A firm that hires out 1/10 scale model cars at its own tracks needs a high-voltage steering servo, run straight from a two-cell lithium pack. Strangers drive these cars into kerbs all day, in dust and over wet ground. The car's sprung steering link yields at 1.2 N m, so that is the most it can pass back. Worn gears should be replaceable in the hire workshop with hand tools and no soldering.

The maker is a small gear and turned-parts shop. Its finest gear cutter is module 0.3. It reams holes down to 2 mm, but cannot finish a hardened bore that small.

| Need | Target or limit |
|---|---|
| Volume | 3,000 a year |
| Works cost | €45 |
| Bay opening | 41 × 20.5 mm; lead leaves at the output end, with 5 mm of room there |
| Mounting | four screws on 48.6 × 10.2 mm; 54 mm over the tabs |
| Room below and above the mounting face | 31 mm and 17 mm |
| Mass | 75 g at most |
| Output | 25-tooth spline, 5.9 mm across, M3 horn screw; axis 10.1 mm from the body's centre |
| Stall torque at 7.4 V | 1.0 N m for 2 s (5 kg on a 20 mm horn) |
| Running torque, car moving | 0.35 N m |
| Speed at 7.4 V, unloaded | 900°/s |
| Overload | 1.2 N m, with 55 N sideways 2 mm below the output's tip |
| Travel | at least 55° each way on command; never past 100° |
| Play at the output, motor held | 0.8° at most |
| Supply | 6.0 to 8.4 V; three-way plug at 2.54 mm, 4 A at most |
| Surroundings | up to 35 °C; dust and splashes to IP54 |

---

Positions are in mm from the middle of the base: x toward the output, z up.

## What the motor must give

900°/s is 150 rpm. A 15 × 15 mm brushless motor runs free at about 32,200 rpm on 7.4 V, so the reduction is 32,200 / 150 = 215:1. A brushed motor needs a simpler controller, but its brushes wear with every hour of hire.

- **Stall:** at an assumed 80% efficiency, 1.0 / (215 × 0.8) = 5.8 mN m. The motor gives 6.5 mN m at 3.5 A, and 5.9 mN m at the 3.2 A that are left after the bridge's losses. That holds only cold: 2 s of stall warm the winding by 12 K, which costs 4% of the torque and leaves 0.97 N m.
- **Running:** 0.35 N m needs 2.0 mN m, or 1.1 A. The winding has 7.4 / 3.5 = 2.11 Ω, so it makes 1.1² × 2.11 = 2.6 W.
- **Full battery:** 8.4 V could drive 4.0 A through the winding alone, or about 3.6 A after the bridge's losses. The controller allows 3.7 A at most, which is about 1.2 N m at the output and stays inside the plug's rating.

## Folding 215:1 into a 41 mm bay

| Choice | Taken | Alternative | Why it loses |
|---|---|---|---|
| Stages | four spur stages | three of 6:1 | at module 0.3, a 60-tooth last wheel leaves under 1 mm a side for wall and clearance; its 10-tooth pinion sees about 1,700 MPa |
| Axes | gears doubled up on three axes | five separate axes | centres of 9 + 9 + 9 + 11 = 38 mm, plus the radii of the motor and the output gear, make about 54 mm |
| Case | metal middle, plastic covers | all plastic | 2.6 mm of nylon round the motor adds 2.6 × 0.0026 / (0.3 × 0.00071) = 32 K |
| Case | as above | all aluminium | doubles the covers' density and mills two more pieces per servo, against a €45 cost |

The stages are 10:50, 13:47, 11:49 and 15:40. Motor and second gear share x = −9.9, first and third gears x = −0.9, and the output stands at 10.1. The first three stages are module 0.3; the last is 0.4.

The second gear needs a lower bearing exactly where the motor pinion stands. A hood on the deck covers that pinion and carries the bush. The second wheel is hollow and sits over the hood like a hat, with 0.2 mm of radial clearance. The hood is open on one side for the first wheel.

## Teeth and pins under a kerb strike

At 1.2 N m the last mesh carries 1.2 / 0.008 = 150 N. The third gear passes 0.45 N m, so the mesh before carries 0.45 / 0.00735 = 61 N. Contact stress is 1,400 to 1,500 MPa, and about 800 MPa at the running torque. The third wheel and the second and third pinions are therefore case-hardened, and the output gear is hardened to 50 HRC. The first two meshes carry 4 and 14 N. The brass wheel's teeth bend to about 14 × 4.5 / (1.5 × 0.3) = 140 MPa, under half their yield, so aluminium, brass and bronze suffice.

The first and third gears turn on one hardened 2 mm pin, held in the deck and in the top cover. It needs both supports: the last two meshes push it the same way, and held in the deck alone it would see (150 × 5.5 + 61 × 9) / 0.79 = 1,700 MPa in bending. It slides into the deck's bush by hand and the top cover keeps it in, since a pressed pin would lock in the first gear. The 0.015 mm of clearance adds 0.015 × 0.47 / 8 rad = 0.05° of play at the last mesh and 0.02° at the others, which brings the 0.6° of a pressed pin to 0.7°. Since a hardened 2 mm bore cannot be finished here, the third pinion has a ground 3 mm bore with a bronze liner. The second pinion is too thin for a bore and gets a journal at each end.

## Holding the horn steady

Two ball bearings sit 9 mm apart, one of 6 × 12 × 3 in the top cover and one of 6 × 10 × 2.5 between the gear and a post on the deck. Between the stops, overload and side force together put up to about 150 N on the lower one, against 218 N static, or 133 N on the upper, against 292 N. The shaft is thinnest at a 5.1 mm neck round the M3 thread, where 1.2 N m makes 52 MPa of shear and the 55 N 14 MPa of bending; the hardened steel yields above 1,000.

A pin in the output gear meets lugs in the top cover at 90° each way; commands span 62°. At 1.2 N m the pin takes 1.2 / 0.0064 = 188 N. If the 55 N push the same way, the upper bearing then sees (188 × 5.95 + 55 × 14.65) / 9.05 = 213 N. A second 6 × 10 bearing, with a 2 mm pin 5.6 mm out, would see 231 N, 6% over its static rating. The larger one goes in past the lugs, so these stand farther out and meet a 1.5 mm pin. That pin bends to 188 × 1.5 / 0.29 = 970 MPa, which its spring steel bears, and the 0.3 mm of gear outside its hole lies under teeth that never mesh. A bought potentiometer under the deck reads the output directly. It costs less than a magnetic sensor, but its track wears. Its split blade is 1.58 mm thick in a 1.5 mm slot, so the joint has no play.

## Heat out, water out

The motor sits in a 15.04 mm bore of the middle case. Six slots, 0.8 mm deep, add about a third to its side area, making some 27.5 cm². The controller cuts out at 85 °C, which allows a 50 K rise. Copper that warm has a quarter more resistance and makes 3.2 W: 3.2 / (0.00275 × 50) = 23 W/m²K, which needs moving air.

An O-ring seals the upper seam with 25% squeeze, and another the shaft with 12%. The lower seam's gasket is one piece with the lead's grommet. The case screws lie outside both seam seals.

## Pieces and how they are made

| Pieces | Material | Process and what it asks |
|---|---|---|
| Middle case | aluminium 6061-T6 | milled in two set-ups, anodised; slots cut last |
| Top, bottom cover | PA6-GF30 | moulded with 0.6° draft outside; top cover's seats bored afterwards |
| Output gear | stainless steel 420 | turned, hobbed, serrated, hardened, ground; the neck lets the serrating tool run out |
| Third wheel; second, third pinions | 16MnCr5 | turned, hobbed, case-hardened; wheel broached, pinions ground |
| First wheel; second wheel | aluminium 7075-T6; brass C360 | turned, reamed, hobbed |
| First pinion; gear liner | phosphor bronze | turned, reamed; pinion hobbed |
| Motor pinion; four bushes | brass C360 | turned; pinion hobbed, bushes knurled and reamed; the pinion's 1 mm bore, held to 0.02, is finer than the shop reams, so a supplier has to be found |
| Grommet with gasket | NBR | moulded |
| Label, insulator; board pad | PET; foam | die-cut |
| Board | FR4 | four layers, parts on top |

Motor, potentiometer, bearings, pins, O-rings, screws and connectors are bought.

## Leads, assembly and service

The three-core lead is soldered to the board. The Hall sensors' five cores and the potentiometer's three end in small plugs. Both leads are long enough to plug in with the board beside the case, and their slack lies under the deck.

1. Press the bushes into the deck and hood, slide the first gear in sideways, and the centre pin down through it; grease in its bush holds the pin while the case is turned over.
2. Screw in the potentiometer, then the motor.
3. Plug in the sensors, fit the gasket, lay the board on the lip and solder the motor's three pins from below.
4. Drop in the second gear, the output and the third gear; grease them.
5. Fit the covers and drive four screws from below.

In service the third, output and second gears lift out once the top cover is off. Then the centre pin pulls out, and the first gear slides out sideways, rolling past the motor's pinion. Motor and board come out together.

## Check against the brief

| Target | Verdict |
|---|---|
| 3,000 a year | processes chosen for it |
| €45 | not costed; moulded covers and the potentiometer serve it; quotes and machine hours have to be added up |
| Bay, mounting | met for the case: 40.4 × 20.2; 53.8 over the tabs; standard holes. Open for the lead: its soft boot stands 3.4 beyond the output end, and in the 1.6 left the 1.2 mm cores would turn on a 0.4 mm radius; a shorter or angled boot is needed, and to be tested |
| 31 and 17 mm | met: 27.9 and 15.4, without a horn; an M3 pan head takes 2.4 and only 1.6 is left, so the buyer must say whether the 17 includes it |
| 75 g | to be weighed: 62 g budgeted, piece-by-piece estimate nearer 68 g |
| Spline, screw, axis | met: 25 teeth, 5.9 mm, M3, 10.1 mm |
| 1.0 N m for 2 s; 900°/s | torque missed: 0.97 N m after 2 s, less from warm, so the motor needs a winding of lower resistance; speed calculated with no margin; both to be tested |
| 0.35 N m running | to be tested; still air, at about 10 W/m²K, trips the cut-out, so an air duct or a heat path to the chassis must be worked out |
| 1.2 N m with 55 N | bearings and neck hold by calculation, also against a stop, where the upper bearing can see 213 N against 292 N; tooth wear to be tested; striking a stop at speed to be calculated and tested |
| Travel | met on command, with 62°; the stops at 90° are plastic lugs and a 1.5 mm pin, to be tested at 188 N; the pin bears just 0.25 mm inside the lugs' edge, and metal facings must follow if they crush |
| 0.8° play | estimated at 0.7°; to be tested |
| Supply, plug, 4 A | met: 6.0 to 8.4 V, standard plug, 3.7 A |
| IP54, 35 °C | to be tested; the grooves between the lead's cores are the likeliest leak, and need sealant that isn't in the model yet |
| Gears by hand tools, no soldering | missed for the motor's pinion, which is pressed on its shaft; met for the other four if spares come pressed together, the output gear with stop pin and lower bearing |

There is no brake: without supply, only friction holds the wheels. The case screws form their threads in plastic, so frequent opening will wear them; the top cover needs threaded inserts, which it lacks so far.

## One pinion held too fast

The motor's pinion is a question for the buyer: may the workshop change it together with motor, board and lead, as one spare that needs no soldering but costs far more than a gear? If not, a pinion that hand tools can take off a 1 mm shaft has to be worked out; the model that follows doesn't have it. This must be settled before the servo is released.

design.py (build123d, millimetres) builds the pieces and their assembly, and ends with product, the parts list, where each made piece names the folder of its shop programs. Its other words: bodies: what moves as one, the first standing still; joins: how the copies of a body hold; joints: a tree, each at 0 in the pose drawn; stops: copies that meet at the end of a range; couples: gears, screws, belts and cables; cables: drawn only; order: each copy with the way it comes from, and how far; show: about six seconds of the product at work; yearly: how many are made in a year; spec: the ratings, loads, sizes and flows of such a product; drives: what moves each axis; tools: tool points with their payload; tolerances: datums, sizes and fits that matter, by piece. Part 1 of 2:

FILE: design.py
"""Brushless high-voltage servo, standard size: one output axis, four spur stages, 215:1."""
import math

from build123d import *


# ---- Case. Its three pieces share one origin, the middle of the base; z values are heights above it.
LENGTH, WIDTH, CORNER_R = 40.4, 20.2, 1.0  # standard servo bay
LOWER_SEAM, UPPER_SEAM, SHOULDER = 5.0, 22.4, 35.5
SHAFT_X = 10.1
DRAFT, LEAD_IN, EDGE_BREAK = 0.6, 0.3, 0.15
ROOM = 8.6  # half width of the eight-sided room in both covers
SPIGOT, BAY = ROOM - 0.08, 7.6  # half widths of the middle case's spigots and of its inside
ROOM_CORNER = 4.25  # a room's corner radius is its half width less this
ROOM_FILLET = 0.5
SCREW_X, SCREW_Y = 17.7, 7.6  # case screws
SCREW_D, SCREW_LENGTH, SCREW_HEAD_D, SCREW_HEAD_H = 2.0, 28, 3.8, 1.7
SCREW_CLEAR_D, SCREW_PILOT_D, SCREW_PILOT_DEPTH = 2.2, 1.7, 11.8
SCREW_SPOTS = [(sx * SCREW_X, sy * SCREW_Y) for sx in (-1, 1) for sy in (-1, 1)]

# ---- Top cover
TAB_Z, TAB_T, TAB_SPAN, TAB_W, TAB_R, TAB_COVE = 27.9, 2.3, 53.8, 18.4, 1.2, 0.5
MOUNT_X, MOUNT_Y, MOUNT_D, MOUNT_SLOT = 48.6, 10.2, 4.3, 2.2  # standard servo mounting pattern
RIB_SPAN, RIB_W, RIB_H, RIB_BLEND = 49.6, 1.5, 0.9, 0.3
PLATEAU_R, PLATEAU_Z, PLATEAU_CHAMFER = 9.3, 37.8, 0.9
STEP_X, STEP_Z, RAMP_FOOT_X, RAMP_TOP_X = -19.2, 36.1, -15.0, -13.5
RINGS = [(13.2, 38.4), (10.6, 38.9)]  # diameter, top
LABEL_X, LABEL_L, LABEL_W, LABEL_R, LABEL_T, LABEL_SINK = -4.8, 15.0, 14.6, 1.2, 0.2, 0.25
CEILING, VAULT, VAULT_R, VAULT_X = 34.4, 36.3, 7.8, -13.4  # under the shoulder and under the plateau
BUSH_BOSS_D, BEARING_BOSS_D, WEB_T = 5.8, 14.0, 1.0
SHAFT_HOLE_D = 6.2
LUG_Z, LUG_L, LUG_Y = 31.6, 2.4, 6.15  # end stops, which the upper bearing passes on its way in

# ---- Middle case
FIN_Z, FIN_PITCH, FIN_SLOT, FIN_COUNT, FIN_END_X = 6.4, 2.0, 1.2, 6, 14.0
FIN_DEPTH, FIN_CUTTER_D = 0.8, 6.0
FIN_RUN_X = FIN_END_X + math.sqrt(FIN_DEPTH * (FIN_CUTTER_D - FIN_DEPTH))  # where a slot is at full depth
LIP_Z, DECK_UNDER, DECK = 3.6, 20.6, 24.6
TROUGH, TROUGH_END_X = 23.4, 7.05  # across the deck, for the first wheel
BAY_X = -5.5  # the electronics bay opens into the motor's bore here
HOOD_D, HOOD_TOP, HOOD_BORE_D, HOOD_BORE_TOP = 6.4, 27.8, 4.2, 25.5  # carries the second gear's lower bush over the motor pinion
WINDOW_H, WINDOW_OFFSET = 1.8, 1.15  # the trough undercuts the hood
POST_FOOT_D, POST_BORE_D = 6.9, 3.2  # carries the lower bearing
SMALL_D, SMALL_PITCH, SMALL_LENGTH, SMALL_HEAD_D, SMALL_HEAD_H = 1.6, 0.35, 4, 3.2, 1.3  # ISO 7045 M1.6
SMALL_CLEAR_D, SMALL_SEAT_D, SMALL_SEAT_DEPTH = 1.8, 3.4, 2.6

# ---- Bottom cover
FLOOR_T, RELIEF_H, RELIEF_R = 1.3, 0.8, 2.2
HEAD_SEAT_D, LEDGE_Z = 4.0, 2.4
PAD_W, PAD_T, PAD_R = 12.0, 2.0, 1.5  # foam at its free thickness; floor and board squeeze it by a third

# ---- Gear train: (module, teeth, profile shift, thinning of a tooth for backlash)
PRESSURE_ANGLE = 20
MOTOR_PINION, FIRST_WHEEL = (0.3, 10, 0.3, 0.02), (0.3, 50, -0.3, 0.02)
FIRST_PINION, SECOND_WHEEL = (0.3, 13, 0.5, 0.02), (0.3, 47, -0.5, 0.02)
SECOND_PINION, THIRD_WHEEL = (0.3, 11, 0.4, 0.01), (0.3, 49, -0.4, 0.01)
THIRD_PINION, OUTPUT_WHEEL = (0.4, 15, 0.3, 0.01), (0.4, 40, -0.3, 0.01)
CENTRE_X = SHAFT_X - OUTPUT_WHEEL[0] * (OUTPUT_WHEEL[1] + THIRD_PINION[1]) / 2
MOTOR_X = CENTRE_X - FIRST_WHEEL[0] * (FIRST_WHEEL[1] + MOTOR_PINION[1]) / 2
PIN_D = 2.0
AXLE_D = PIN_D + 0.005  # m6: the centre pin and the second pinion's journals
PIN_BORE_D = 2.02  # reamed, and never in hardened steel; with the teeth's backlash it leaves 0.7 degrees of play at the output
FIRST_BORE_D = 2.04  # reamed wider, since the first wheel's grip closes it
CENTRE_PIN_L, JOURNAL_L, FLOAT = 14, 1.9, 0.1  # FLOAT: end play at each thrust face
BUSH_D, BUSH_L, BUSH_FLANGE_D, BUSH_FLANGE_T, BUSH_GRIP = 3.5, 1.7, 4.4, 0.3, 0.04  # knurled outside
BUSH_SEAT_DEPTH = BUSH_L + FLOAT  # a bush stops on its flange, the centre pin on the seat's floor
CASE_SEAT_D, CASE_SEAT_BAND = BUSH_D + 0.02, [-0.012, 0]  # gauged: deck and hood grip only the knurls' crests, so that their bushes keep a running bore
BUSH_SEATS = [(CENTRE_X, TROUGH), (MOTOR_X, HOOD_TOP)]  # in the middle case: x, mouth
LINER_D, LINER_GRIP = 3.0, 0.02  # a bore of 2 can't be honed, so the hard third pinion runs on a bronze liner
FIRST_STUB, SECOND_STUB, THIRD_STUB = (4.2, 0.04), (3.5, 0.04), (6.5, 0.02)  # the wheel's hole, and the grip of its pinion's stub teeth in it
THIRD_PILOT_D, STUB_PROUD, TOOTH_CHAMFER = 5.7, 0.1, 0.15
FIRST_WHEEL_T, SECOND_WHEEL_T, THIRD_WHEEL_T, OUTPUT_WHEEL_T = 1.0, 1.5, 2.4, 4.0
THIRD_MOUTH_D, THIRD_STUB_L = THIRD_STUB[0] + 0.1, THIRD_WHEEL_T + STUB_PROUD
THIRD_STUB_LEAD = (THIRD_MOUTH_D - THIRD_PILOT_D) / 2  # cone on cone, the stubs centre in the wheel before they enter its gaps
DRUM_D, DRUM_BORE_D, DRUM_WEB_T = 8.6, 6.8, 2.0  # the second wheel sits over the hood like a hat
MOTOR_PINION_L = 1.8
WHEEL_GAP = 0.45  # between wheels that overlap, whose floats add up to 0.3
FIRST_Z = TROUGH + BUSH_FLANGE_T + FLOAT
SECOND_Z = FIRST_Z + FIRST_WHEEL_T + WHEEL_GAP
SECOND_PINION_Z = HOOD_TOP + BUSH_FLANGE_T + FLOAT
THIRD_Z = SECOND_Z + SECOND_WHEEL_T + WHEEL_GAP
GEARS_TOP = CEILING - BUSH_FLANGE_T - FLOAT
DRUM_BORE_H = SECOND_PINION_Z - SECOND_Z
FIRST_PINION_L = THIRD_Z - FLOAT - FIRST_Z
SECOND_PINION_L = GEARS_TOP - SECOND_PINION_Z
THIRD_PINION_L = GEARS_TOP - THIRD_Z

# ---- Output shaft
SPLINE_D, SPLINE_ROOT_D, SPLINE_TEETH, SPLINE_LAND = 5.9, 5.3, 25, 0.07  # standard 25T servo spline: vee grooves of 90 degrees
SPLINE_Z, SPLINE_TOP, SPLINE_CHAMFER = RINGS[-1][1], 43.3, 0.5
HORN_THREAD_D, HORN_THREAD_PITCH, HORN_THREAD_L, HORN_DRILL_L = 3.0, 0.5, 5.0, 6.5  # M3 horn screw
BEARING_BORE, BEARING_D, BEARING_W = 6, 10, 2.5  # MR106
UPPER_BEARING_D, UPPER_BEARING_W = 12, 3  # MR126, for the load against a stop
OUTPUT_Z, UPPER_BEARING_Z, RING_RELIEF = 25.4, CEILING - 0.2, 0.2  # the upper bearing stands proud of its seat, which keeps the shaft O-ring clear of the neck
HUB_D, HUB_H = 12.0, 1.7  # under the wheel, round the lower bearing
BEARING_SEAT_D, UPPER_SEAT_D = BEARING_D - 0.01, UPPER_BEARING_D - 0.01  # the outer rings are pressed into gear and cover
JOURNAL_D, POST_D = BEARING_BORE - 0.005, BEARING_BORE - 0.01  # the inner rings slide on
COLLAR_D, COLLAR_FILLET, RELIEF_D = 6.6, 0.5, 8.4
NECK_D, NECK_L = 5.1, 0.6  # the serration tool runs out here, inside the cover
NECK_Z = SPLINE_Z - NECK_L
UPPER_SEAT_TOP = UPPER_BEARING_Z + UPPER_BEARING_W
POST_TOP = HOOD_TOP
STOP_R, STOP_PIN_D, STOP_PIN_L, STOP_PIN_Z, TRAVEL = 6.4, 1.5, 5, 28.6, 90
KEY_W, KEY_L, KEY_DEPTH, KEY_R = 1.5, 4.0, 2.2, 0.5  # slot for the sensor's blade

# ---- Seals
CORD, GLAND_H, REBATE_LEAD = 0.8, 1.0, 0.25  # all three seals
SHAFT_GLAND_D = 7.4  # the ring stands in the cover, squeezed 12% on the ground journal
UPPER_REBATE_W, LOWER_REBATE_W, LIP_GROOVE = 0.6, 0.5, 0.15  # the O-ring is squeezed 25%, the gasket 19%

# ---- Motor and sensor
MOTOR_D, MOTOR_L, MOTOR_SHAFT_D, MOTOR_BORE_D, MOTOR_SCREW_Y = 15.0, 15.0, 1.0, 15.04, 5.5
MOTOR_Z = DECK_UNDER - MOTOR_L
MOTOR_PINION_Z = FIRST_Z + (FIRST_WHEEL_T - MOTOR_PINION_L) / 2
MOTOR_KNURL_D = MOTOR_SHAFT_D + 0.04  # over the crests; its mean diameter is the plain shaft's
MOTOR_PINION_BORE_BAND = [0, 0.02]  # gauged, so that the knurl's crests bite in the widest bore too
COLLAR_GAP = 0.2  # between the phase pins' collars and the board, whose only seat is the lip
PHASE_PITCH, PHASE_OFFSET, PHASE_PIN_D, PHASE_COLLAR_D, PHASE_HOLE_D = 4.6, 1.4, 0.8, 1.3, 1.0
PHASE_PINS = [(0, PHASE_PITCH), (PHASE_OFFSET, 0), (0, -PHASE_PITCH)]  # the middle one leaves the shaft's end free, and keys the board
INSULATOR_D, INSULATOR_T, INSULATOR_HOLE_D = 14.4, 0.2, 1.5
POT_D, POT_H, POT_PILOT_D, POT_PILOT_H, POT_SHAFT_D, POT_BLADE_T = 11.0, 4.6, 5.0, 1.0, 3.0, 1.58
POT_LUG_R, POT_LUG_ANGLE, POT_LUG_T, POT_SEAT_D = 7.5, 135, 1.4, 5.05
POT_LUGS = [(POT_LUG_R * math.cos(math.radians(a)), POT_LUG_R * math.sin(math.radians(a))) for a in (POT_LUG_ANGLE, -POT_LUG_ANGLE)]

# ---- Board and leads
BOARD_T, BOARD_HALF, BOARD_END_X = 1.0, ROOM - 0.2, 16.5
BOARD_Z = LIP_Z - BOARD_T
LEAD_X, LEAD_HOLE_PITCH, LEAD_HOLE_D = 10.0, 2.0, 0.9
SOCKET_X, SOCKET_Y, SOCKET_PITCH, SOCKET_W, SOCKET_H, SOCKET_DEPTH, PLUG_H = 3.6, 5.55, 1.0, 2.9, 4.3, 3.3, 6.3  # JST SH, top entry
HALL_WAYS, POT_WAYS, SENSOR_WIRE_D, PLUG_GRIP, POT_TAG_X, POT_TAG_PITCH = 5, 3, 0.5, 0.03, 2.5, 1.5
LOOP_X, LOOP_R, LOOP_Z, LOOP_PITCH = 11.5, 5.0, 8.2, 3.2  # the coil of slack in the potentiometer's lead
LEAD_Z, CORE_D = LOWER_SEAM - GLAND_H / 2, 1.2
GROMMET_SQUEEZE = 0.4  # the closed case presses the waist onto the lead
GROMMET_W, GROMMET_H, GROMMET_R, GROMMET_FLANGE, BOOT_L = 5.6, 2.8, 1.2, 0.6, 3.4
LEAD_PLUG_L, LEAD_PLUG_W, LEAD_PLUG_T, LEAD_PLUG_PITCH = 14.0, 7.8, 2.6, 2.54  # standard three-way servo plug
LEAD_PLUG_AT = (6.0, 41.0, 0.0)

UP = (Align.CENTER, Align.CENTER, Align.MIN)
DOWN = (Align.CENTER, Align.CENTER, Align.MAX)


def level(z):
    return Plane.XY.offset(z)


def facing_down(z):
    return Plane((0, 0, z), x_dir=(1, 0, 0), z_dir=(0, 0, -1))


def polar(radius, angle):
    return radius * math.cos(angle), radius * math.sin(angle)


def room_corners(half):
    """The eight corners of a room whose ends wrap the output gear and the motor."""
    short = half * math.tan(math.radians(22.5))
    right = [(SHAFT_X + short, -half), (SHAFT_X + half, -short), (SHAFT_X + half, short), (SHAFT_X + short, half)]
    return right + [(-x, -y) for x, y in right]


def bay_corners():
    return room_corners(BAY)[:4] + [(BAY_X, BAY), (BAY_X, -BAY)]


def board_corners():
    corners = room_corners(BOARD_HALF)
    end_y = corners[3][1] - (BOARD_END_X - corners[3][0])
    return [corners[0], (BOARD_END_X, -end_y), (BOARD_END_X, end_y), *corners[3:]]


def rounded(corners, radius):
    with BuildSketch() as sketch:
        Polygon(*corners, align=None)
        fillet(sketch.vertices(), radius)
    return sketch.sketch


def room(half):
    return rounded(room_corners(half), half - ROOM_CORNER)


def drafted_room(half, mouth, depth, angle, corner):
    """A room that narrows by the mould's draft from the plane of its mouth, rounded at its floor."""
    with BuildPart() as part:
        extrude(mouth * room(half), amount=depth)
        draft(part.faces().sort_by(Axis.Z)[1:-1], mouth, angle)
        fillet(part.edges().group_by(Axis(mouth.origin, mouth.z_dir))[-1], corner)
    return part.part


def seal_rebate(mouth, width):
    """Room for a seal round a spigot, with a lead-in at the cover's rim that is wider than the seal."""
    with BuildPart() as part:
        extrude(mouth * room(SPIGOT + width), amount=GLAND_H)
        loft([mouth * room(SPIGOT + width + REBATE_LEAD), mouth.offset(2 * LEAD_IN) * room(SPIGOT + width - REBATE_LEAD)], ruled=True)
    return part.part


def seal_ring(half):
    """A closed ring of round cord as it lies, stretched round a spigot."""
    path = room(half).face().outer_wire()
    with BuildPart() as ring:
        with BuildSketch(Plane(path @ 0, z_dir=path % 0)):
            Circle(CORD / 2)
        sweep(path=path)
    return ring.part


def keyhole(start_x, radius):
    """Square at the motor end, round about the output shaft."""
    with BuildSketch() as sketch:
        with BuildLine():
            Polyline((SHAFT_X, radius), (start_x, radius), (start_x, -radius), (SHAFT_X, -radius))
            ThreePointArc((SHAFT_X, -radius), (SHAFT_X + radius, 0), (SHAFT_X, radius))
        make_face()
        fillet(sketch.vertices().group_by(Axis.X)[0], 0.5)
    return sketch.sketch


def half_section(*points):
    """The (radius, z) outline of a round piece, ready to revolve."""
    with BuildSketch(Plane.XZ) as sketch:
        Polygon(*points, align=None)
    return sketch.sketch


def tip_d(gear):
    module, teeth, shift, _ = gear
    return module * (teeth + 2 + 2 * shift)


def root_d(gear):
    module, teeth, shift, _ = gear
    return module * (teeth - 2.5 + 2 * shift)


def flank(gear, outside_d):
    """Three points up an involute flank, as (radius, angle from the tooth's middle)."""
    module, teeth, shift, thinning = gear
    alpha = math.radians(PRESSURE_ANGLE)
    base = module * teeth / 2 * math.cos(alpha)
    at_base = (math.pi / 2 + 2 * shift * math.tan(alpha) - thinning / module) / teeth + math.tan(alpha) - alpha
    low, high = max(base, root_d(gear) / 2), outside_d / 2
    rolls = [(r, math.acos(base / r)) for r in (low, (low + high) / 2, high)]
    return [(r, at_base - math.tan(roll) + roll) for r, roll in rolls]


def tooth_gaps(gear):
    """All gaps of a gear whose first tooth lies on +x."""
    teeth, root = gear[1], root_d(gear) / 2
    side = [(r, math.pi / teeth - half) for r, half in flank(gear, tip_d(gear) + 0.02)]
    left, right = [polar(r, a) for r, a in side], [polar(r, -a) for r, a in side]
    with BuildSketch() as gap:
        with BuildLine():
            ThreePointArc(*left)
            Polyline(left[2], (side[2][0] + 0.3, 0), right[2])
            ThreePointArc(*right)
            if side[0][0] > root:
                Polyline(left[0], polar(root, side[0][1] * 0.7), polar(root, -side[0][1] * 0.7), right[0])
            else:
                Line(left[0], right[0])
        make_face()
    with BuildSketch() as gaps:
        with PolarLocations(0, teeth, start_angle=180 / teeth):
            add(gap.sketch)
    return gaps.sketch


def stub_hole_points():
    """The toothed hole in the third wheel that takes its pinion's stub teeth, tight on their tips."""
    side, teeth = flank(THIRD_PINION, THIRD_STUB[0]), THIRD_PINION[1]
    tooth = [(r, -a) for r, a in side] + [(side[2][0], 0)] + side[::-1]
    return [polar(r, a + 2 * math.pi * k / teeth) for k in range(teeth) for r, a in tooth]


def coves(z):
    """The blends between both end walls and a face at that height, seen from the side."""
    with BuildSketch(Plane.XZ) as sketch:
        with Locations((0, z)):
            Rectangle(LENGTH + 2 * TAB_COVE - 0.2, TAB_COVE, align=(Align.CENTER, Align.MIN))
        with Locations((0, z + TAB_COVE)), GridLocations(LENGTH + 2 * TAB_COVE - 0.1, 0, 2, 1):
            Circle(TAB_COVE, mode=Mode.SUBTRACT)
    return sketch.sketch


def mounting_tabs():
    """Both tabs as one plate, with a blended rib between the slotted holes."""
    tab_top = TAB_Z + TAB_T
    with BuildPart() as tabs:
        with BuildSketch(level(TAB_Z)):
            RectangleRounded(TAB_SPAN, TAB_W, TAB_R)
        extrude(amount=TAB_T, taper=DRAFT)
        fillet(tabs.edges().group_by(Axis.Z)[-1], EDGE_BREAK)
        with BuildSketch(level(tab_top)):
            RectangleRounded(RIB_SPAN, RIB_W, 0.3)
        extrude(amount=RIB_H, taper=3)
        fillet(tabs.edges().group_by(Axis.Z)[-1], EDGE_BREAK)
        fillet(tabs.faces().filter_by(Plane.XY).sort_by(Axis.Z)[1].inner_wires()[0].edges(), RIB_BLEND)
        extrude(coves(tab_top), amount=WIDTH / 2 - CORNER_R - 0.1, both=True)
        extrude(coves(tab_top + RIB_H), amount=RIB_W / 3, both=True)
        with BuildSketch(level(TAB_Z)):
            with GridLocations(MOUNT_X, MOUNT_Y, 2, 2):
                Circle(MOUNT_D / 2)
            with GridLocations(TAB_SPAN, MOUNT_Y, 2, 2):
                Rectangle(TAB_SPAN - MOUNT_X, MOUNT_SLOT)
        extrude(amount=TAB_T, mode=Mode.SUBTRACT)
    return tabs.part


def top_cover_outside():
    """The top cover as one solid, before it is hollowed. Its mould parts at the tabs' underside."""
    with BuildPart() as cover:
        # Shell and tabs
        with BuildSketch(level(TAB_Z)):
            RectangleRounded(LENGTH, WIDTH, CORNER_R)
        extrude(amount=SHOULDER - TAB_Z, taper=DRAFT)
        fillet(cover.edges().group_by(Axis.Z)[-1], 0.3)
        with BuildSketch(facing_down(TAB_Z)):
            RectangleRounded(LENGTH, WIDTH, CORNER_R)
        extrude(amount=TAB_Z - UPPER_SEAM, taper=DRAFT)
        add(mounting_tabs())
        # Plateau, falling over a ramp to a low step at the motor end
        extrude(level(SHOULDER) * keyhole(STEP_X, PLATEAU_R), amount=PLATEAU_Z - SHOULDER, taper=3)
        with BuildSketch(Plane.XZ) as ramp:
            Polygon((-LENGTH, STEP_Z), (RAMP_FOOT_X, STEP_Z), (2 * RAMP_TOP_X - RAMP_FOOT_X, 2 * PLATEAU_Z - STEP_Z), (-LENGTH, 2 * PLATEAU_Z - STEP_Z), align=None)
            fillet(ramp.vertices().group_by(Axis.Y)[0].sort_by(Axis.X)[-1], 0.8)
        extrude(amount=WIDTH, both=True, mode=Mode.SUBTRACT)
        rim = cover.edges().group_by(Axis.Z)[-1].sort_by(Axis.X)
        chamfer(rim[1:], PLATEAU_CHAMFER)
        fillet(cover.edges().group_by(Axis.Z)[-1].sort_by(Axis.X)[0], 1.0)
        # Stepped rings round the shaft, and the label's recess
        for diameter, top in RINGS:
            with BuildSketch(level(PLATEAU_Z)), Locations((SHAFT_X, 0)):
                Circle(diameter / 2)
            extrude(amount=top - PLATEAU_Z, taper=3)
            fillet(cover.edges().group_by(Axis.Z)[-1], 0.15)
        with BuildSketch(level(PLATEAU_Z)), Locations((LABEL_X, 0)):
            RectangleRounded(LABEL_L + 0.4, LABEL_W + 0.4, LABEL_R + 0.2)
        extrude(amount=-LABEL_SINK, mode=Mode.SUBTRACT)
    return cover.part


def stop_lugs():
    """Two blocks with a face each for the stop pin."""
    with BuildSketch() as lugs:
        with Locations((SHAFT_X - STOP_PIN_D / 2, LUG_Y)):
            Rectangle(LUG_L, ROOM - LUG_Y, align=(Align.MAX, Align.MIN))
        mirror(about=Plane.XZ)
    return lugs.sketch


def make_top_cover(stock=0):
    """stock: what the mould leaves in the seats, which are bored afterwards."""
    seat_r, gland_r, hole_r, gland_top = UPPER_SEAT_D / 2, SHAFT_GLAND_D / 2, SHAFT_HOLE_D / 2, UPPER_SEAT_TOP + GLAND_H
    pins = [(CENTRE_X, 0), (MOTOR_X, 0)]
    with BuildPart() as cover:
        add(top_cover_outside())
        # Gear room, and the rebate for the case O-ring
        add(drafted_room(ROOM, level(UPPER_SEAM), CEILING - UPPER_SEAM, DRAFT, ROOM_FILLET), mode=Mode.SUBTRACT)
        add(seal_rebate(level(UPPER_SEAM), UPPER_REBATE_W), mode=Mode.SUBTRACT)
        # The plateau is cored out round the bosses and the webs that tie them
        with BuildSketch(level(CEILING)):
            add(keyhole(VAULT_X, VAULT_R))
            with Locations((SHAFT_X, 0)):
                Circle(BEARING_BOSS_D / 2, mode=Mode.SUBTRACT)
            with Locations(((SHAFT_X + VAULT_X) / 2, 0)):
                Rectangle(LENGTH, WEB_T, mode=Mode.SUBTRACT)
            with Locations(*pins):
                Circle(BUSH_BOSS_D / 2, mode=Mode.SUBTRACT)
                Rectangle(WEB_T, WIDTH, mode=Mode.SUBTRACT)
            add(stop_lugs(), mode=Mode.SUBTRACT)
        extrude(amount=VAULT - CEILING, mode=Mode.SUBTRACT)
        fillet(cover.edges().filter_by_position(Axis.Z, VAULT, VAULT).filter_by(Plane.XY), WEB_T / 4)
        # Lugs that the stop pin meets
        with BuildSketch(level(LUG_Z)):
            add(stop_lugs())
        extrude(amount=CEILING - LUG_Z)
        # Bearing seat; above it the shaft O-ring's gland, which the bearing closes
        seat = half_section((0, CEILING), (seat_r + EDGE_BREAK, CEILING), (seat_r - stock, CEILING + LEAD_IN), (seat_r - stock, UPPER_SEAT_TOP - stock),
                            (RELIEF_D / 2, UPPER_SEAT_TOP - stock), (gland_r - stock, UPPER_SEAT_TOP + LEAD_IN), (gland_r - stock, gland_top - stock),
                            (hole_r - stock, gland_top - stock), (hole_r - stock, SPLINE_TOP), (0, SPLINE_TOP))
        revolve(Pos(SHAFT_X, 0) * seat, Axis((SHAFT_X, 0, 0), (0, 0, 1)), mode=Mode.SUBTRACT)
        # Seats of the pin bushes, and pilot holes of the case screws
        with Locations(level(CEILING)), Locations(*pins):
            Cylinder(BUSH_D / 2 - stock, BUSH_SEAT_DEPTH - stock, align=UP, mode=Mode.SUBTRACT)
            Cone(BUSH_D / 2 + EDGE_BREAK, BUSH_D / 2 - stock, LEAD_IN, align=UP, mode=Mode.SUBTRACT)
        with Locations(level(UPPER_SEAM)), Locations(*SCREW_SPOTS):
            Cone(SCREW_PILOT_D / 2, SCREW_PILOT_D / 2 - 0.1, SCREW_PILOT_DEPTH, align=UP, mode=Mode.SUBTRACT)
            Cone(SCREW_D / 2, SCREW_PILOT_D / 2 - 0.1, 2 * LEAD_IN, align=UP, mode=Mode.SUBTRACT)
    return cover.part


def lead_notch():
    """The opening for the grommet's waist, two thirds in the bottom cover and one third in the middle case."""
    with BuildSketch(Plane.YZ.offset(SHAFT_X + BAY - 1)) as sketch:
        with Locations((0, LEAD_Z)):
            Rectangle(GROMMET_W, GROMMET_H)
    return sketch.sketch


def make_middle_case():
    floor_r = WIDTH / 2 - FIN_DEPTH - SCREW_Y
    with BuildPart() as case:
        with BuildSketch(level(LOWER_SEAM)):
            RectangleRounded(LENGTH, WIDTH, CORNER_R)
        extrude(amount=UPPER_SEAM - LOWER_SEAM)
        chamfer(case.edges().group_by(Axis.Z)[0] + case.edges().group_by(Axis.Z)[-1], EDGE_BREAK)
        # Spigots that locate the covers; the upper one is the gear deck
        extrude(level(UPPER_SEAM) * room(SPIGOT), amount=DECK - UPPER_SEAM)
        chamfer(case.edges().group_by(Axis.Z)[-1], LEAD_IN)
        extrude(level(LIP_Z) * room(SPIGOT), amount=LOWER_SEAM - LIP_Z)
        chamfer(case.edges().group_by(Axis.Z)[0], EDGE_BREAK)
        # Groove that keeps the gasket on the lip
        with BuildSketch(facing_down(LOWER_SEAM)):
            add(room(ROOM))
            add(room(SPIGOT - LIP_GROOVE), mode=Mode.SUBTRACT)
        extrude(amount=GLAND_H, mode=Mode.SUBTRACT)
        # Fin slots: the lowest runs all round, the others wrap the ends and run out along the sides
        with BuildSketch(level(FIN_Z)):
            Rectangle(LENGTH + 2, WIDTH + 2)
            RectangleRounded(LENGTH - 2 * FIN_DEPTH, WIDTH - 2 * FIN_DEPTH, floor_r, mode=Mode.SUBTRACT)
        extrude(amount=FIN_SLOT, mode=Mode.SUBTRACT)
        with BuildSketch(*[level(FIN_Z + k * FIN_PITCH) for k in range(1, FIN_COUNT)]):
            Rectangle(LENGTH + 2, WIDTH + 2)
            RectangleRounded(LENGTH - 2 * FIN_DEPTH, WIDTH - 2 * FIN_DEPTH, floor_r, mode=Mode.SUBTRACT)
            Rectangle(2 * FIN_RUN_X, WIDTH + 2, mode=Mode.SUBTRACT)
            with GridLocations(2 * FIN_RUN_X, WIDTH - 2 * FIN_DEPTH + FIN_CUTTER_D, 2, 2):
                Circle(FIN_CUTTER_D / 2)
        extrude(amount=FIN_SLOT, mode=Mode.SUBTRACT)
        # Hood for the second gear, post for the lower bearing, and between them the first wheel's trough
        with Locations((MOTOR_X, 0, DECK)):
            Cylinder(HOOD_D / 2, HOOD_TOP - DECK, align=UP)
        with Locations((SHAFT_X, 0, DECK)):
            Cylinder(POST_FOOT_D / 2, OUTPUT_Z - DECK, align=UP)
            Cylinder(POST_D / 2, POST_TOP - DECK, align=UP)
        chamfer(case.edges().group_by(Axis.Z)[-1], LEAD_IN)
        with Locations((MOTOR_X + WINDOW_OFFSET, 0, TROUGH)):
            Box(CENTRE_X - MOTOR_X, WIDTH, WINDOW_H, align=(Align.MIN, Align.CENTER, Align.MIN), mode=Mode.SUBTRACT)
        with Locations((CENTRE_X, 0, TROUGH)):
            Box(TROUGH_END_X - CENTRE_X, WIDTH, POST_TOP - TROUGH, align=(Align.MIN, Align.CENTER, Align.MIN), mode=Mode.SUBTRACT)
        # From below: room over the board, electronics bay, motor bore and the grommet's notch
        extrude(level(LIP_Z) * room(BAY), amount=MOTOR_Z - LIP_Z, mode=Mode.SUBTRACT)
        extrude(level(MOTOR_Z) * rounded(bay_corners(), BAY - ROOM_CORNER), amount=MOTOR_L, mode=Mode.SUBTRACT)
        with Locations((MOTOR_X, 0, MOTOR_Z)):
            Cylinder(MOTOR_BORE_D / 2, MOTOR_L, align=UP, mode=Mode.SUBTRACT)
            Cylinder(HOOD_BORE_D / 2, HOOD_BORE_TOP - MOTOR_Z, align=UP, mode=Mode.SUBTRACT)
        extrude(lead_notch(), amount=WIDTH / 2, mode=Mode.SUBTRACT)
        # Seats of the bushes, the motor's screws and the sensor, and the case screws' holes
        for x, z in BUSH_SEATS:
            with Locations((x, 0, z)):
                CounterSinkHole(CASE_SEAT_D / 2, CASE_SEAT_D / 2 + EDGE_BREAK, BUSH_SEAT_DEPTH, 90)
        with Locations((MOTOR_X, 0, DECK)), GridLocations(0, 2 * MOTOR_SCREW_Y, 1, 2):
            CounterBoreHole(SMALL_CLEAR_D / 2, SMALL_SEAT_D / 2, SMALL_SEAT_DEPTH, DECK - DECK_UNDER)
        with Locations((SHAFT_X, 0, DECK_UNDER)):
            Cylinder(POT_SEAT_D / 2, POT_PILOT_H + 0.2, align=UP, mode=Mode.SUBTRACT)
            Hole(POST_BORE_D / 2)
            with Locations(*POT_LUGS):
                Hole(SMALL_D / 2)
        with Locations(*SCREW_SPOTS):
            Hole(SCREW_CLEAR_D / 2)
    return case.part


def bottom_cover_outside():
    """The bottom cover as one solid, before it is hollowed. Its mould parts at the rim."""
    with BuildPart() as cover:
        with BuildSketch(facing_down(LOWER_SEAM)):
            RectangleRounded(LENGTH, WIDTH, CORNER_R)
        extrude(amount=LOWER_SEAM, taper=DRAFT)
        fillet(cover.edges().group_by(Axis.Z)[0], 0.3)
        # Corner reliefs, each with a screw's hole and the seat of its head
        with BuildSketch():
            with GridLocations(2 * (SCREW_X + RELIEF_R), 2 * (SCREW_Y + RELIEF_R), 2, 2):
                RectangleRounded(4 * RELIEF_R, 4 * RELIEF_R, RELIEF_R)
        extrude(amount=RELIEF_H, mode=Mode.SUBTRACT)
        with Locations(*SCREW_SPOTS):
            Cylinder(HEAD_SEAT_D / 2, SCREW_HEAD_H, align=UP, mode=Mode.SUBTRACT)
            Cone(SCREW_CLEAR_D / 2 + 0.08, SCREW_CLEAR_D / 2, LOWER_SEAM, align=UP, mode=Mode.SUBTRACT)
    return cover.part


def make_bottom_cover():
    with BuildPart() as cover:
        add(bottom_cover_outside())
        # Room for the middle case's lip and the board; a ledge just clear of the board; the seal's rebate
        add(drafted_room(ROOM, facing_down(LOWER_SEAM), LOWER_SEAM - LEDGE_Z, DRAFT, LEAD_IN), mode=Mode.SUBTRACT)
        add(drafted_room(BAY, facing_down(LEDGE_Z), LEDGE_Z - FLOOR_T, 3, ROOM_FILLET), mode=Mode.SUBTRACT)
        add(seal_rebate(facing_down(LOWER_SEAM), LOWER_REBATE_W), mode=Mode.SUBTRACT)
        extrude(lead_notch(), amount=WIDTH / 2, mode=Mode.SUBTRACT)
    return cover.part


def output_outline():
    """The output gear's turned outside from the spline's tip down, as (radius, z above its underside)."""
    top, neck, collar = SPLINE_TOP - OUTPUT_Z, NECK_Z - OUTPUT_Z, UPPER_BEARING_Z - FLOAT - OUTPUT_Z
    spline, journal, wheel, face = SPLINE_D / 2, JOURNAL_D / 2, tip_d(OUTPUT_WHEEL) / 2, HUB_H + OUTPUT_WHEEL_T
    return [(spline - SPLINE_CHAMFER, top), (spline, top - SPLINE_CHAMFER), (spline, neck + NECK_L), (NECK_D / 2, neck + NECK_L), (NECK_D / 2, neck),
            (journal - EDGE_BREAK, neck), (journal, neck - LEAD_IN), (journal, collar), (COLLAR_D / 2, collar), (COLLAR_D / 2, face),
            (wheel - TOOTH_CHAMFER, face), (wheel, face - TOOTH_CHAMFER), (wheel, HUB_H + TOOTH_CHAMFER), (wheel - TOOTH_CHAMFER, HUB_H),
            (HUB_D / 2, HUB_H), (HUB_D / 2, EDGE_BREAK), (HUB_D / 2 - EDGE_BREAK, 0)]


def spline_groove():
    """One vee groove about +x, as (radius, angle): straight flanks between narrow lands at root and tip."""
    mouth, root = math.pi / SPLINE_TEETH - SPLINE_LAND / SPLINE_D, SPLINE_LAND / SPLINE_ROOT_D
    side = [(SPLINE_ROOT_D / 2, root), (SPLINE_D / 2, mouth), (SPLINE_D / 2 + LEAD_IN, mouth)]
    return [(r, -a) for r, a in side[::-1]] + side


def make_output_gear():
    top, face = SPLINE_TOP - OUTPUT_Z, HUB_H + OUTPUT_WHEEL_T
    seat_r, seat_h, relief_h = BEARING_SEAT_D / 2, BEARING_W, BEARING_W + RING_RELIEF
    with BuildPart() as gear:
        revolve(half_section((0, 0), (0, top), *output_outline()))
        fillet(gear.edges().filter_by_position(Axis.Z, face, face).sort_by(SortBy.LENGTH)[0], COLLAR_FILLET)
        extrude(level(HUB_H) * tooth_gaps(OUTPUT_WHEEL), amount=OUTPUT_WHEEL_T, mode=Mode.SUBTRACT)
        with BuildSketch(level(top)), PolarLocations(0, SPLINE_TEETH):
            Polygon(*(polar(r, a) for r, a in spline_groove()[::-1]), align=None)
        extrude(amount=SPLINE_Z - SPLINE_TOP, mode=Mode.SUBTRACT)
        # Thread for the horn screw
        with Locations((0, 0, top)):
            CounterSinkHole(HORN_THREAD_D / 2, HORN_THREAD_D / 2 + 0.2, HORN_THREAD_L, 90)
            Hole((HORN_THREAD_D - HORN_THREAD_PITCH) / 2, HORN_DRILL_L)
        # Seat of the lower bearing, slot for the sensor's blade with its lead-in, and hole for the stop pin
        revolve(half_section((0, 0), (seat_r + LEAD_IN, 0), (seat_r, LEAD_IN), (seat_r, seat_h), (RELIEF_D / 2, seat_h), (RELIEF_D / 2, relief_h), (0, relief_h)), mode=Mode.SUBTRACT)
        with BuildSketch(level(relief_h)):
            RectangleRounded(KEY_L, KEY_W, KEY_R)
        extrude(amount=KEY_DEPTH, mode=Mode.SUBTRACT)
        chamfer(gear.faces().filter_by(Plane.XY).filter_by_position(Axis.Z, relief_h, relief_h)[0].inner_wires()[0].edges(), LEAD_IN)
        with Locations((STOP_R, 0, STOP_PIN_Z - OUTPUT_Z)):
            Cylinder(STOP_PIN_D / 2, STOP_PIN_L, align=UP, mode=Mode.SUBTRACT)
    return gear.part


def pinion_outline(gear, length, stub_d, stub_length, lead):
    """A pinion's turned outside from the stub's end on, as (radius, z). Its teeth run the whole length, and from z = 0 are turned down to stubs."""
    tip, stub = tip_d(gear) / 2, stub_d / 2
    return [(stub - lead, 0), (stub, lead), (stub, stub_length), (tip, stub_length), (tip, length - TOOTH_CHAMFER), (tip - TOOTH_CHAMFER, length)]


def bore_outline(diameter, length):
    """A bore from its top down to z = 0, with a lead-in at both ends."""
    r = diameter / 2
    return [(r + EDGE_BREAK, length), (r, length - EDGE_BREAK), (r, EDGE_BREAK), (r + EDGE_BREAK, 0)]


def make_first_pinion():
    """Drawn bronze bears its 15 N, and is its own bush on the centre pin at 6400 rpm"""
    outside = pinion_outline(FIRST_PINION, FIRST_PINION_L, sum(FIRST_STUB), FIRST_WHEEL_T, TOOTH_CHAMFER)
    with BuildPart() as pinion:
        revolve(half_section(*bore_outline(FIRST_BORE_D, FIRST_PINION_L), *outside))
        extrude(tooth_gaps(FIRST_PINION), amount=FIRST_PINION_L, mode=Mode.SUBTRACT)
    return pinion.part


def make_second_pinion():
    """Too small for a bore, so it is cut on its shaft; the journals run in bushes on both sides of its load"""
    outside = pinion_outline(SECOND_PINION, SECOND_PINION_L, sum(SECOND_STUB), DRUM_WEB_T, TOOTH_CHAMFER)
    with BuildPart() as pinion:
        revolve(half_section((0, SECOND_PINION_L), (0, 0), *outside))
        extrude(tooth_gaps(SECOND_PINION), amount=SECOND_PINION_L, mode=Mode.SUBTRACT)
        with Locations((0, 0, -JOURNAL_L)):
            Cylinder(AXLE_D / 2, SECOND_PINION_L + 2 * JOURNAL_L, align=UP)
        chamfer(pinion.edges().group_by(Axis.Z)[0] + pinion.edges().group_by(Axis.Z)[-1], EDGE_BREAK)
    return pinion.part


def make_third_pinion():
    outside = pinion_outline(THIRD_PINION, THIRD_PINION_L, sum(THIRD_STUB), THIRD_STUB_L, THIRD_STUB_LEAD)
    with BuildPart() as pinion:
        revolve(half_section(*bore_outline(LINER_D, THIRD_PINION_L), *outside))
        extrude(tooth_gaps(THIRD_PINION), amount=THIRD_PINION_L, mode=Mode.SUBTRACT)
    return pinion.part


def liner_outline():
    """The liner's turned outside from its nose on."""
    outside = (LINER_D + LINER_GRIP) / 2
    return [(outside - EDGE_BREAK, 0), (outside, LEAD_IN), (outside, THIRD_PINION_L)]


def make_gear_liner():
    """Pressed flush into the third pinion. The sizing ball that then restores its bore is not listed"""
    with BuildPart() as liner:
        revolve(half_section(*bore_outline(PIN_BORE_D, THIRD_PINION_L), *liner_outline()))
    return liner.part


def make_first_wheel():
    """Its pinion's stub teeth bite into the round hole like a knurl, at any angle"""
    with BuildPart() as wheel:
        Cylinder(tip_d(FIRST_WHEEL) / 2, FIRST_WHEEL_T, align=UP)
        extrude(tooth_gaps(FIRST_WHEEL), amount=FIRST_WHEEL_T, mode=Mode.SUBTRACT)
        with Locations((0, 0, FIRST_WHEEL_T)):
            CounterSinkHole(FIRST_STUB[0] / 2, FIRST_STUB[0] / 2 + EDGE_BREAK, counter_sink_angle=90)
    return wheel.part


def make_second_wheel():
    """Joined to its pinion as the first wheel is"""
    with BuildPart() as wheel:
        Cylinder(DRUM_D / 2, DRUM_BORE_H + DRUM_WEB_T, align=UP)
        chamfer(wheel.edges().group_by(Axis.Z)[-1], LEAD_IN)
        Cylinder(tip_d(SECOND_WHEEL) / 2, SECOND_WHEEL_T, align=UP)
        Cylinder(DRUM_BORE_D / 2, DRUM_BORE_H, align=UP, mode=Mode.SUBTRACT)
        extrude(tooth_gaps(SECOND_WHEEL), amount=SECOND_WHEEL_T, mode=Mode.SUBTRACT)
        with Locations((0, 0, DRUM_BORE_H + DRUM_WEB_T)):
            CounterSinkHole(SECOND_STUB[0] / 2, SECOND_STUB[0] / 2 + EDGE_BREAK, counter_sink_angle=90)
    return wheel.part


def make_third_wheel():
    """Its 0.45 N m pass by a toothed hole; the teeth's chamfer clears the fillet of the output gear's collar"""
    with BuildPart() as wheel:
        Cylinder(tip_d(THIRD_WHEEL) / 2, THIRD_WHEEL_T, align=UP)
        chamfer(wheel.edges().group_by(Axis.Z)[-1], TOOTH_CHAMFER)
        extrude(tooth_gaps(THIRD_WHEEL), amount=THIRD_WHEEL_T, mode=Mode.SUBTRACT)
        with Locations((0, 0, THIRD_WHEEL_T)):
            CounterSinkHole(THIRD_PILOT_D / 2, THIRD_MOUTH_D / 2, counter_sink_angle=90)
        with BuildSketch():
            Polygon(*stub_hole_points(), align=None)
        extrude(amount=THIRD_WHEEL_T, mode=Mode.SUBTRACT)
    return wheel.part


def make_motor_pinion():
    """Its bore has the plain shaft's size: only the knurl's crests bite, and the brass flows into the furrows"""
    with BuildPart() as pinion:
        Cylinder(tip_d(MOTOR_PINION) / 2, MOTOR_PINION_L, align=UP)
        chamfer(pinion.edges().group_by(Axis.Z)[-1], TOOTH_CHAMFER)
        extrude(tooth_gaps(MOTOR_PINION), amount=MOTOR_PINION_L, mode=Mode.SUBTRACT)
        with Locations(facing_down(0)):
            CounterSinkHole(MOTOR_SHAFT_D / 2, MOTOR_SHAFT_D / 2 + EDGE_BREAK, counter_sink_angle=90)
    return pinion.part


def bush_outline():
    """A bush's turned outside from its nose up; the flange's underside is z = 0."""
    body, flange = (BUSH_D + BUSH_GRIP) / 2, BUSH_FLANGE_D / 2
    return [(body - EDGE_BREAK, -BUSH_L), (body, LEAD_IN - BUSH_L), (body, 0), (flange, 0), (flange, BUSH_FLANGE_T)]


def flanged_bush(bore):
    with BuildPart() as bush:
        revolve(half_section((0, BUSH_FLANGE_T), (0, -BUSH_L), *bush_outline()))
        with Locations((0, 0, BUSH_FLANGE_T)):
            CounterSinkHole(bore / 2, bore / 2 + EDGE_BREAK, counter_sink_angle=90)
    return bush.part


def make_pin_bush():
    return flanged_bush(PIN_BORE_D)


def grommet_outside():
    """Along x from the case's end face: a flange inside, the waist in the wall, and a tapered boot outside."""
    wall = LENGTH / 2 - SHAFT_X - BAY
    with BuildPart() as grommet:
        with BuildSketch(Plane.YZ):
            Rectangle(GROMMET_W + GROMMET_SQUEEZE, GROMMET_H + GROMMET_SQUEEZE)
        extrude(amount=-wall)
        with BuildSketch(Plane.YZ.offset(-wall)):
            Rectangle(GROMMET_W + GROMMET_SQUEEZE, GROMMET_H + 2 * GROMMET_FLANGE)
        extrude(amount=-1.0)
        with BuildSketch(Plane.YZ):
            RectangleRounded(GROMMET_W + 2 * GROMMET_FLANGE, GROMMET_H + 2 * GROMMET_FLANGE, GROMMET_R)
        extrude(amount=BOOT_L, taper=8)
    return grommet.part


def make_grommet():
    """Moulded in one with the closed gasket of the lower seam, which snaps into the lip's groove"""
    with BuildPart() as grommet:
        add(grommet_outside())
        with Locations((-LENGTH / 2, 0)):
            add(seal_ring(SPIGOT + (LOWER_REBATE_W - LIP_GROOVE) / 2))
        with BuildSketch(Plane.YZ):
            SlotOverall(3 * CORE_D, CORE_D)
        extrude(amount=2 * BOOT_L, both=True, mode=Mode.SUBTRACT)
    return grommet.part


def make_label():
    with BuildPart() as label:
        with BuildSketch():
            RectangleRounded(LABEL_L, LABEL_W, LABEL_R)
        extrude(amount=LABEL_T)
    return label.part


def make_board_pad():
    """Presses the board against the middle case's lip"""
    with BuildPart() as pad:
        with BuildSketch():
            RectangleRounded(PAD_W, PAD_W, PAD_R)
        extrude(amount=PAD_T)
    return pad.part


def make_insulator():
    """Keeps the motor's can off the transistors; the phase pins pass through it"""
    with BuildPart() as sheet:
        with BuildSketch():
            Circle(INSULATOR_D / 2)
            with Locations(*PHASE_PINS):
                Circle(INSULATOR_HOLE_D / 2, mode=Mode.SUBTRACT)
        extrude(amount=INSULATOR_T)
    return sheet.part


def make_board():
    with BuildPart() as board:
        with BuildSketch():
            add(rounded(board_corners(), BOARD_HALF - ROOM_CORNER))
            with Locations((MOTOR_X, 0)), Locations(*PHASE_PINS):
                Circle(PHASE_HOLE_D / 2, mode=Mode.SUBTRACT)
            with Locations((LEAD_X, 0)), GridLocations(0, LEAD_HOLE_PITCH, 1, 3):
                Circle(LEAD_HOLE_D / 2, mode=Mode.SUBTRACT)
        extrude(amount=BOARD_T)
    return board.part


# ---- Bought parts, to their catalogue sizes
def make_motor_stator():
    """Can with windings, Hall sensors and bearings; its front face is z = 0. The collars of its three phase pins end short of the board."""
    with BuildPart() as stator:
        Cylinder(MOTOR_D / 2, MOTOR_L, align=DOWN)
        chamfer(stator.edges().filter_by(GeomType.CIRCLE), LEAD_IN)
        Cylinder(1.9, 0.8, align=UP)
        with Locations((0, 0, -MOTOR_L)), Locations(*PHASE_PINS):
            Cylinder(PHASE_COLLAR_D / 2, MOTOR_Z - LIP_Z - COLLAR_GAP, align=DOWN)
            Cylinder(PHASE_PIN_D / 2, MOTOR_Z - BOARD_Z + 0.5, align=DOWN)
        with Locations((0, 0, -2.5)):
            Cylinder(3.7, MOTOR_L - 5.5, align=DOWN, mode=Mode.SUBTRACT)
        Hole(MOTOR_SHAFT_D / 2 + 0.02)
        with GridLocations(0, 2 * MOTOR_SCREW_Y, 1, 2):
            Hole(SMALL_D / 2, 3.4)
    return stator.part


def make_motor_rotor():
    """Shaft with its four-pole magnet; its rear end lies open, for the press's anvil. The knurl is drawn smooth over its crests"""
    with BuildPart() as rotor:
        with Locations((0, 0, MOTOR_PINION_Z + MOTOR_PINION_L - DECK_UNDER)):
            Cylinder(MOTOR_SHAFT_D / 2, MOTOR_PINION_Z + MOTOR_PINION_L - MOTOR_Z - 0.2, align=DOWN)
            Cylinder(MOTOR_KNURL_D / 2, MOTOR_PINION_L, align=DOWN)
        chamfer(rotor.edges().group_by(Axis.Z)[-1], EDGE_BREAK)
        with Locations((0, 0, -2.55)):
            Cylinder(3.5, MOTOR_L - 5.6, align=DOWN)
    return rotor.part


def make_potentiometer_body():
    with BuildPart() as body:
        Cylinder(POT_D / 2, POT_H, align=DOWN)
        Cylinder(POT_PILOT_D / 2, POT_PILOT_H, align=UP)
        chamfer(body.edges().group_by(Axis.Z)[-1], LEAD_IN)
        with BuildSketch():
            for lug in POT_LUGS:
                SlotCenterPoint((lug[0] / 2, lug[1] / 2), lug, SMALL_SEAT_D)
            with Locations(*POT_LUGS):
                Circle(SMALL_CLEAR_D / 2, mode=Mode.SUBTRACT)
        extrude(amount=-POT_LUG_T)
        Hole(POT_SHAFT_D / 2 + 0.02, POT_H - 1)
        with Locations((POT_TAG_X, 0, -POT_H)), GridLocations(POT_TAG_PITCH, 0, POT_WAYS, 1):
            Box(0.9, 0.3, 1.0, align=DOWN)
    return body.part


def make_potentiometer_shaft():
    """The chamfers of its split blade cam the prongs into the output gear's slot, where they leave no backlash."""
    blade_z = OUTPUT_Z + BEARING_W - DECK_UNDER
    with BuildPart() as shaft:
        with Locations((0, 0, 1.05 - POT_H)):
            Cylinder(POT_SHAFT_D / 2, blade_z + KEY_DEPTH + POT_H - 1.05, align=UP)
        with Locations((0, 0, blade_z)), GridLocations(0, POT_BLADE_T + POT_SHAFT_D, 1, 2):
            Box(POT_SHAFT_D, POT_SHAFT_D, KEY_DEPTH, align=UP, mode=Mode.SUBTRACT)
        chamfer(shaft.edges().group_by(Axis.Z)[-1], LEAD_IN)
        with Locations((0, 0, blade_z + KEY_DEPTH)):
            Box(POT_SHAFT_D + 1, POT_BLADE_T / 3, 3 * KEY_DEPTH, align=DOWN, mode=Mode.SUBTRACT)
    return shaft.part


def make_bearing_ring(outer, outside=BEARING_D, width=BEARING_W):
    """Balls and cage are drawn as part of the outer ring"""
    bore = BEARING_BORE
    split = bore / 2 + (outside - bore) * 0.14
    with BuildPart() as ring:
        Cylinder(outside / 2 if outer else split, width, align=UP)
        Hole(split + 0.03 if outer else bore / 2)
        chamfer(ring.edges().filter_by(GeomType.CIRCLE).group_by(SortBy.RADIUS)[-1 if outer else 0], 0.12)
        if outer:
            with Locations((0, 0, 0), (0, 0, width)):
                Cylinder(outside / 2 - (outside - bore) * 0.12, 0.3, mode=Mode.SUBTRACT)
    return ring.part


def make_dowel(diameter, length):
    with BuildPart() as pin:
        Cylinder(diameter / 2, length, align=UP)
        chamfer(pin.edges().filter_by(GeomType.CIRCLE), PIN_D / 10)
    return pin.part


def make_spring_pin():
    """As it sits in its hole; free, it is 1.7 across. The slit lies across the load."""
    with BuildPart() as pin:
        add(make_dowel(STOP_PIN_D, STOP_PIN_L))
        Hole(0.3 * STOP_PIN_D)
        Box(STOP_PIN_D, STOP_PIN_D / 10, STOP_PIN_L, align=(Align.MIN, Align.CENTER, Align.MIN), mode=Mode.SUBTRACT)
    return pin.part


def make_pan_screw(diameter, length, head_d, head_h, point):
    with BuildPart() as screw:
        Cylinder(head_d / 2, head_h, align=UP)
        fillet(screw.edges().group_by(Axis.Z)[-1], head_h / 2)
        revolve(half_section((0, 0), (diameter / 2, 0), (diameter / 2, point - length), (diameter / 2 - point / 2, -length), (0, -length)))
        with BuildSketch(level(head_h)):
            Rectangle(head_d / 2, head_d / 8)
            Rectangle(head_d / 8, head_d / 2)
        extrude(amount=-head_h * 0.6, mode=Mode.SUBTRACT)
    return screw.part


def make_shaft_seal():
    with BuildPart() as ring:
        Torus((BEARING_BORE + CORD) / 2, CORD / 2)
    return ring.part


def make_case_seal():
    return seal_ring(SPIGOT + UPPER_REBATE_W / 2)


def plug_tongue(ways, grip):
    """Keyed by a rib on one side."""
    with BuildSketch() as sketch:
        Rectangle(ways * SOCKET_PITCH + 0.6 + grip, 1.6 + grip)
        with Locations((0, 0.8)):
            Rectangle(0.8 + grip, 0.5 + grip)
    return sketch.sketch


def make_socket(ways):
    with BuildPart() as socket:
        Box(ways * SOCKET_PITCH + 2, SOCKET_W, SOCKET_H, align=UP)
        extrude(level(SOCKET_H) * plug_tongue(ways, 0), amount=-SOCKET_DEPTH, mode=Mode.SUBTRACT)
    return socket.part

def make_sensor_plug(ways):
    with BuildPart() as plug:
        extrude(level(SOCKET_H) * plug_tongue(ways, PLUG_GRIP), amount=-SOCKET_DEPTH)
        with Locations((0, 0, SOCKET_H)):
            Box(ways * SOCKET_PITCH + 2, SOCKET_W - 0.1, PLUG_H - SOCKET_H, align=UP)
        with Locations((0, 0, PLUG_H)), GridLocations(SOCKET_PITCH, 0, ways, 1):
            Hole(SENSOR_WIRE_D / 2 + 0.05, 0.5)
    return plug.part


def make_lead_plug():
    """Keyed by two chamfered edges; the cores enter at x = 0."""
    with BuildPart() as plug:
        Box(LEAD_PLUG_L, LEAD_PLUG_W, LEAD_PLUG_T, align=(Align.MIN, Align.CENTER, Align.MIN))
        chamfer(plug.edges().filter_by(Axis.X).group_by(Axis.Z)[-1], 0.6)
        with Locations((0, 0, LEAD_PLUG_T / 2)), GridLocations(0, LEAD_PLUG_PITCH, 1, 3):
            Box(2, 1.5, 1.5, mode=Mode.SUBTRACT)
            with Locations((LEAD_PLUG_L, 0, 0)):
                Box(12, 0.9, 0.9, mode=Mode.SUBTRACT)
            with Locations((LEAD_PLUG_L * 0.6, 0, LEAD_PLUG_T / 2)):
                Box(3, 1.3, 0.8, mode=Mode.SUBTRACT)
    return plug.part


def meshing(turned, gear, mate, bearing):
    """The angle that puts mate's teeth between those of gear; mate's axis lies on that bearing from gear's."""
    return (bearing + 180 + 180 / mate[1] - (turned - bearing) * gear[1] / mate[1]) % (360 / mate[1])


THIRD_TURN = meshing(0, OUTPUT_WHEEL, THIRD_PINION, 180)
SECOND_TURN = meshing(THIRD_TURN, THIRD_WHEEL, SECOND_PINION, 180)
FIRST_TURN = meshing(SECOND_TURN, SECOND_WHEEL, FIRST_PINION, 0)
MOTOR_TURN = meshing(FIRST_TURN, FIRST_WHEEL, MOTOR_PINION, 180)


def at(x, y, z, turn=0, flipped=False):
    return Location((x, y, z), (0, 0, turn)) * Rotation(180 * flipped, 0, 0)


def flat_lead(stations, cores, diameter, finishes):
    """The cores of a flat lead; a station is (point, heading, step from one core to the next)."""
    return [{"d": diameter, "finish": finish,
             "through": [["case", list(Vector(point) + Vector(step) * (k - (cores - 1) / 2)), list(heading)] for point, heading, step in stations]}
            for k, finish in zip(range(cores), finishes)]


MAIN_LEAD = [
    ((LEAD_X, 0, LIP_Z), (0.7, 0, 0.7), (0, LEAD_HOLE_PITCH, 0)),
    ((LEAD_X + 3.2, 0, LEAD_Z + 0.4), (1, 0, 0), (0, 1.6, 0)),
    ((BOARD_END_X + 0.4, 0, LEAD_Z), (1, 0, 0), (0, CORE_D, 0)),
    ((LENGTH / 2 + BOOT_L, 0, LEAD_Z), (1, 0, 0), (0, CORE_D, 0)),
    ((31, 0.3, 4.0), (1, 0.1, 0), (0, 1.1, -0.5)),
    ((36.6, 2.0, 5.8), (0.75, 0.45, 0.5), (-0.3, 1.05, -0.5)),
    ((39.8, 8.0, 11.7), (0, 0.75, 0.65), (-0.2, 0.8, -0.9)),
    ((34, 15.5, 15.5), (-0.85, 0.5, 0.1), (0.2, 0.55, -1.05)),
    ((20, 20, 11), (-0.85, 0.15, -0.5), (0.3, 1.15, -0.1)),
    ((2, 23, CORE_D / 2 + 0.7), (-1, 0.2, -0.1), (0.2, CORE_D, 0)),
    ((-7, 32.5, CORE_D / 2 + 0.1), (0, 1, 0), (CORE_D, 0, 0)),
    ((LEAD_PLUG_AT[0] - 6, LEAD_PLUG_AT[1] - 0.3, 1), (1, 0.15, 0), (0.2, -1.4, 0)),
    ((LEAD_PLUG_AT[0] + 1, LEAD_PLUG_AT[1], LEAD_PLUG_T / 2), (1, 0, 0), (0, -LEAD_PLUG_PITCH, 0))]
# The Hall lead is long enough to be plugged with the board lying beside the case; its slack arches under the deck
HALL_LEAD = [
    ((MOTOR_X + MOTOR_D / 2 - 0.1, 0, MOTOR_Z + 1.5), (1, 0, 0), (0, 0.6, 0)),
    ((0.6, -0.8, MOTOR_Z + 5), (0.1, -0.5, 1), (-0.2, 0.5, 0.3)),
    ((0.4, -4, DECK_UNDER - 4.5), (0, 0, 1), (-0.6, 0, 0)),
    ((0.6, 0, DECK_UNDER - 1), (0.1, 1, 0), (-0.6, 0, 0)),
    ((2, 4.8, DECK_UNDER - 4.5), (0.4, 0.4, -1), (-0.7, 0, -0.2)),
    ((SOCKET_X, SOCKET_Y, LIP_Z + PLUG_H + 1.5), (0, 0, -1), (-SOCKET_PITCH, 0, 0)),
    ((SOCKET_X, SOCKET_Y, LIP_Z + PLUG_H - 0.5), (0, 0, -1), (-SOCKET_PITCH, 0, 0))]
# The potentiometer's lead is 75 long, so that it is plugged there too; its slack coils up in the bay
POT_COIL = [((LOOP_X + LOOP_R * math.sin(turn), LOOP_R * math.cos(turn), LOOP_Z + LOOP_PITCH * turn / math.tau), (math.cos(turn), -math.sin(turn), 0.1), (0, 0, 0.6))
            for turn in (k * math.pi / 2 for k in range(7))]
POT_LEAD = [
    ((SHAFT_X + POT_TAG_X, 0, DECK_UNDER - POT_H - 1), (0, 0, -1), (-POT_TAG_PITCH, 0, 0)),
    ((LOOP_X - 1, -1.5, LOOP_Z + 0.6), (-1, 0, -0.4), (-0.2, 0, 0.6)),
    ((LOOP_X - 4, 1, LOOP_Z - 0.6), (0, 1, 0), (0, 0, 0.6)),
    *POT_COIL,
    ((SOCKET_X + 3, -SOCKET_Y, LIP_Z + PLUG_H + 3.8), (-1, 0, 0), (0, 0, 0.7)),
    ((SOCKET_X, -SOCKET_Y, LIP_Z + PLUG_H + 0.6), (0, 0, -1), (-SOCKET_PITCH, 0, 0)),
    ((SOCKET_X, -SOCKET_Y, LIP_Z + PLUG_H - 0.5), (0, 0, -1), (-SOCKET_PITCH, 0, 0))]

if __name__ == "__main__":
    bush, inner_ring, outer_ring = make_pin_bush(), make_bearing_ring(False), make_bearing_ring(True)
    upper_inner_ring, upper_outer_ring = [make_bearing_ring(outer, UPPER_BEARING_D, UPPER_BEARING_W) for outer in (False, True)]
    case_screw = make_pan_screw(SCREW_D, SCREW_LENGTH, SCREW_HEAD_D, SCREW_HEAD_H - 0.04, 1.6)
    small_screw = make_pan_screw(SMALL_D, SMALL_LENGTH, SMALL_HEAD_D, SMALL_HEAD_H, 0.3)
    assembly = Compound(children=[
        Location() * make_middle_case(),  # Middle case-1
        Location() * make_top_cover(),  # Top cover-1
        Location() * make_bottom_cover(),  # Bottom cover-1
        at(LABEL_X, 0, PLATEAU_Z - LABEL_SINK) * make_label(),  # Label-1
        *[at(x, y, SCREW_HEAD_H, flipped=True) * case_screw for x, y in SCREW_SPOTS],  # Case screw
        at(0, 0, UPPER_SEAM + GLAND_H / 2) * make_case_seal(),  # Case O-ring-1
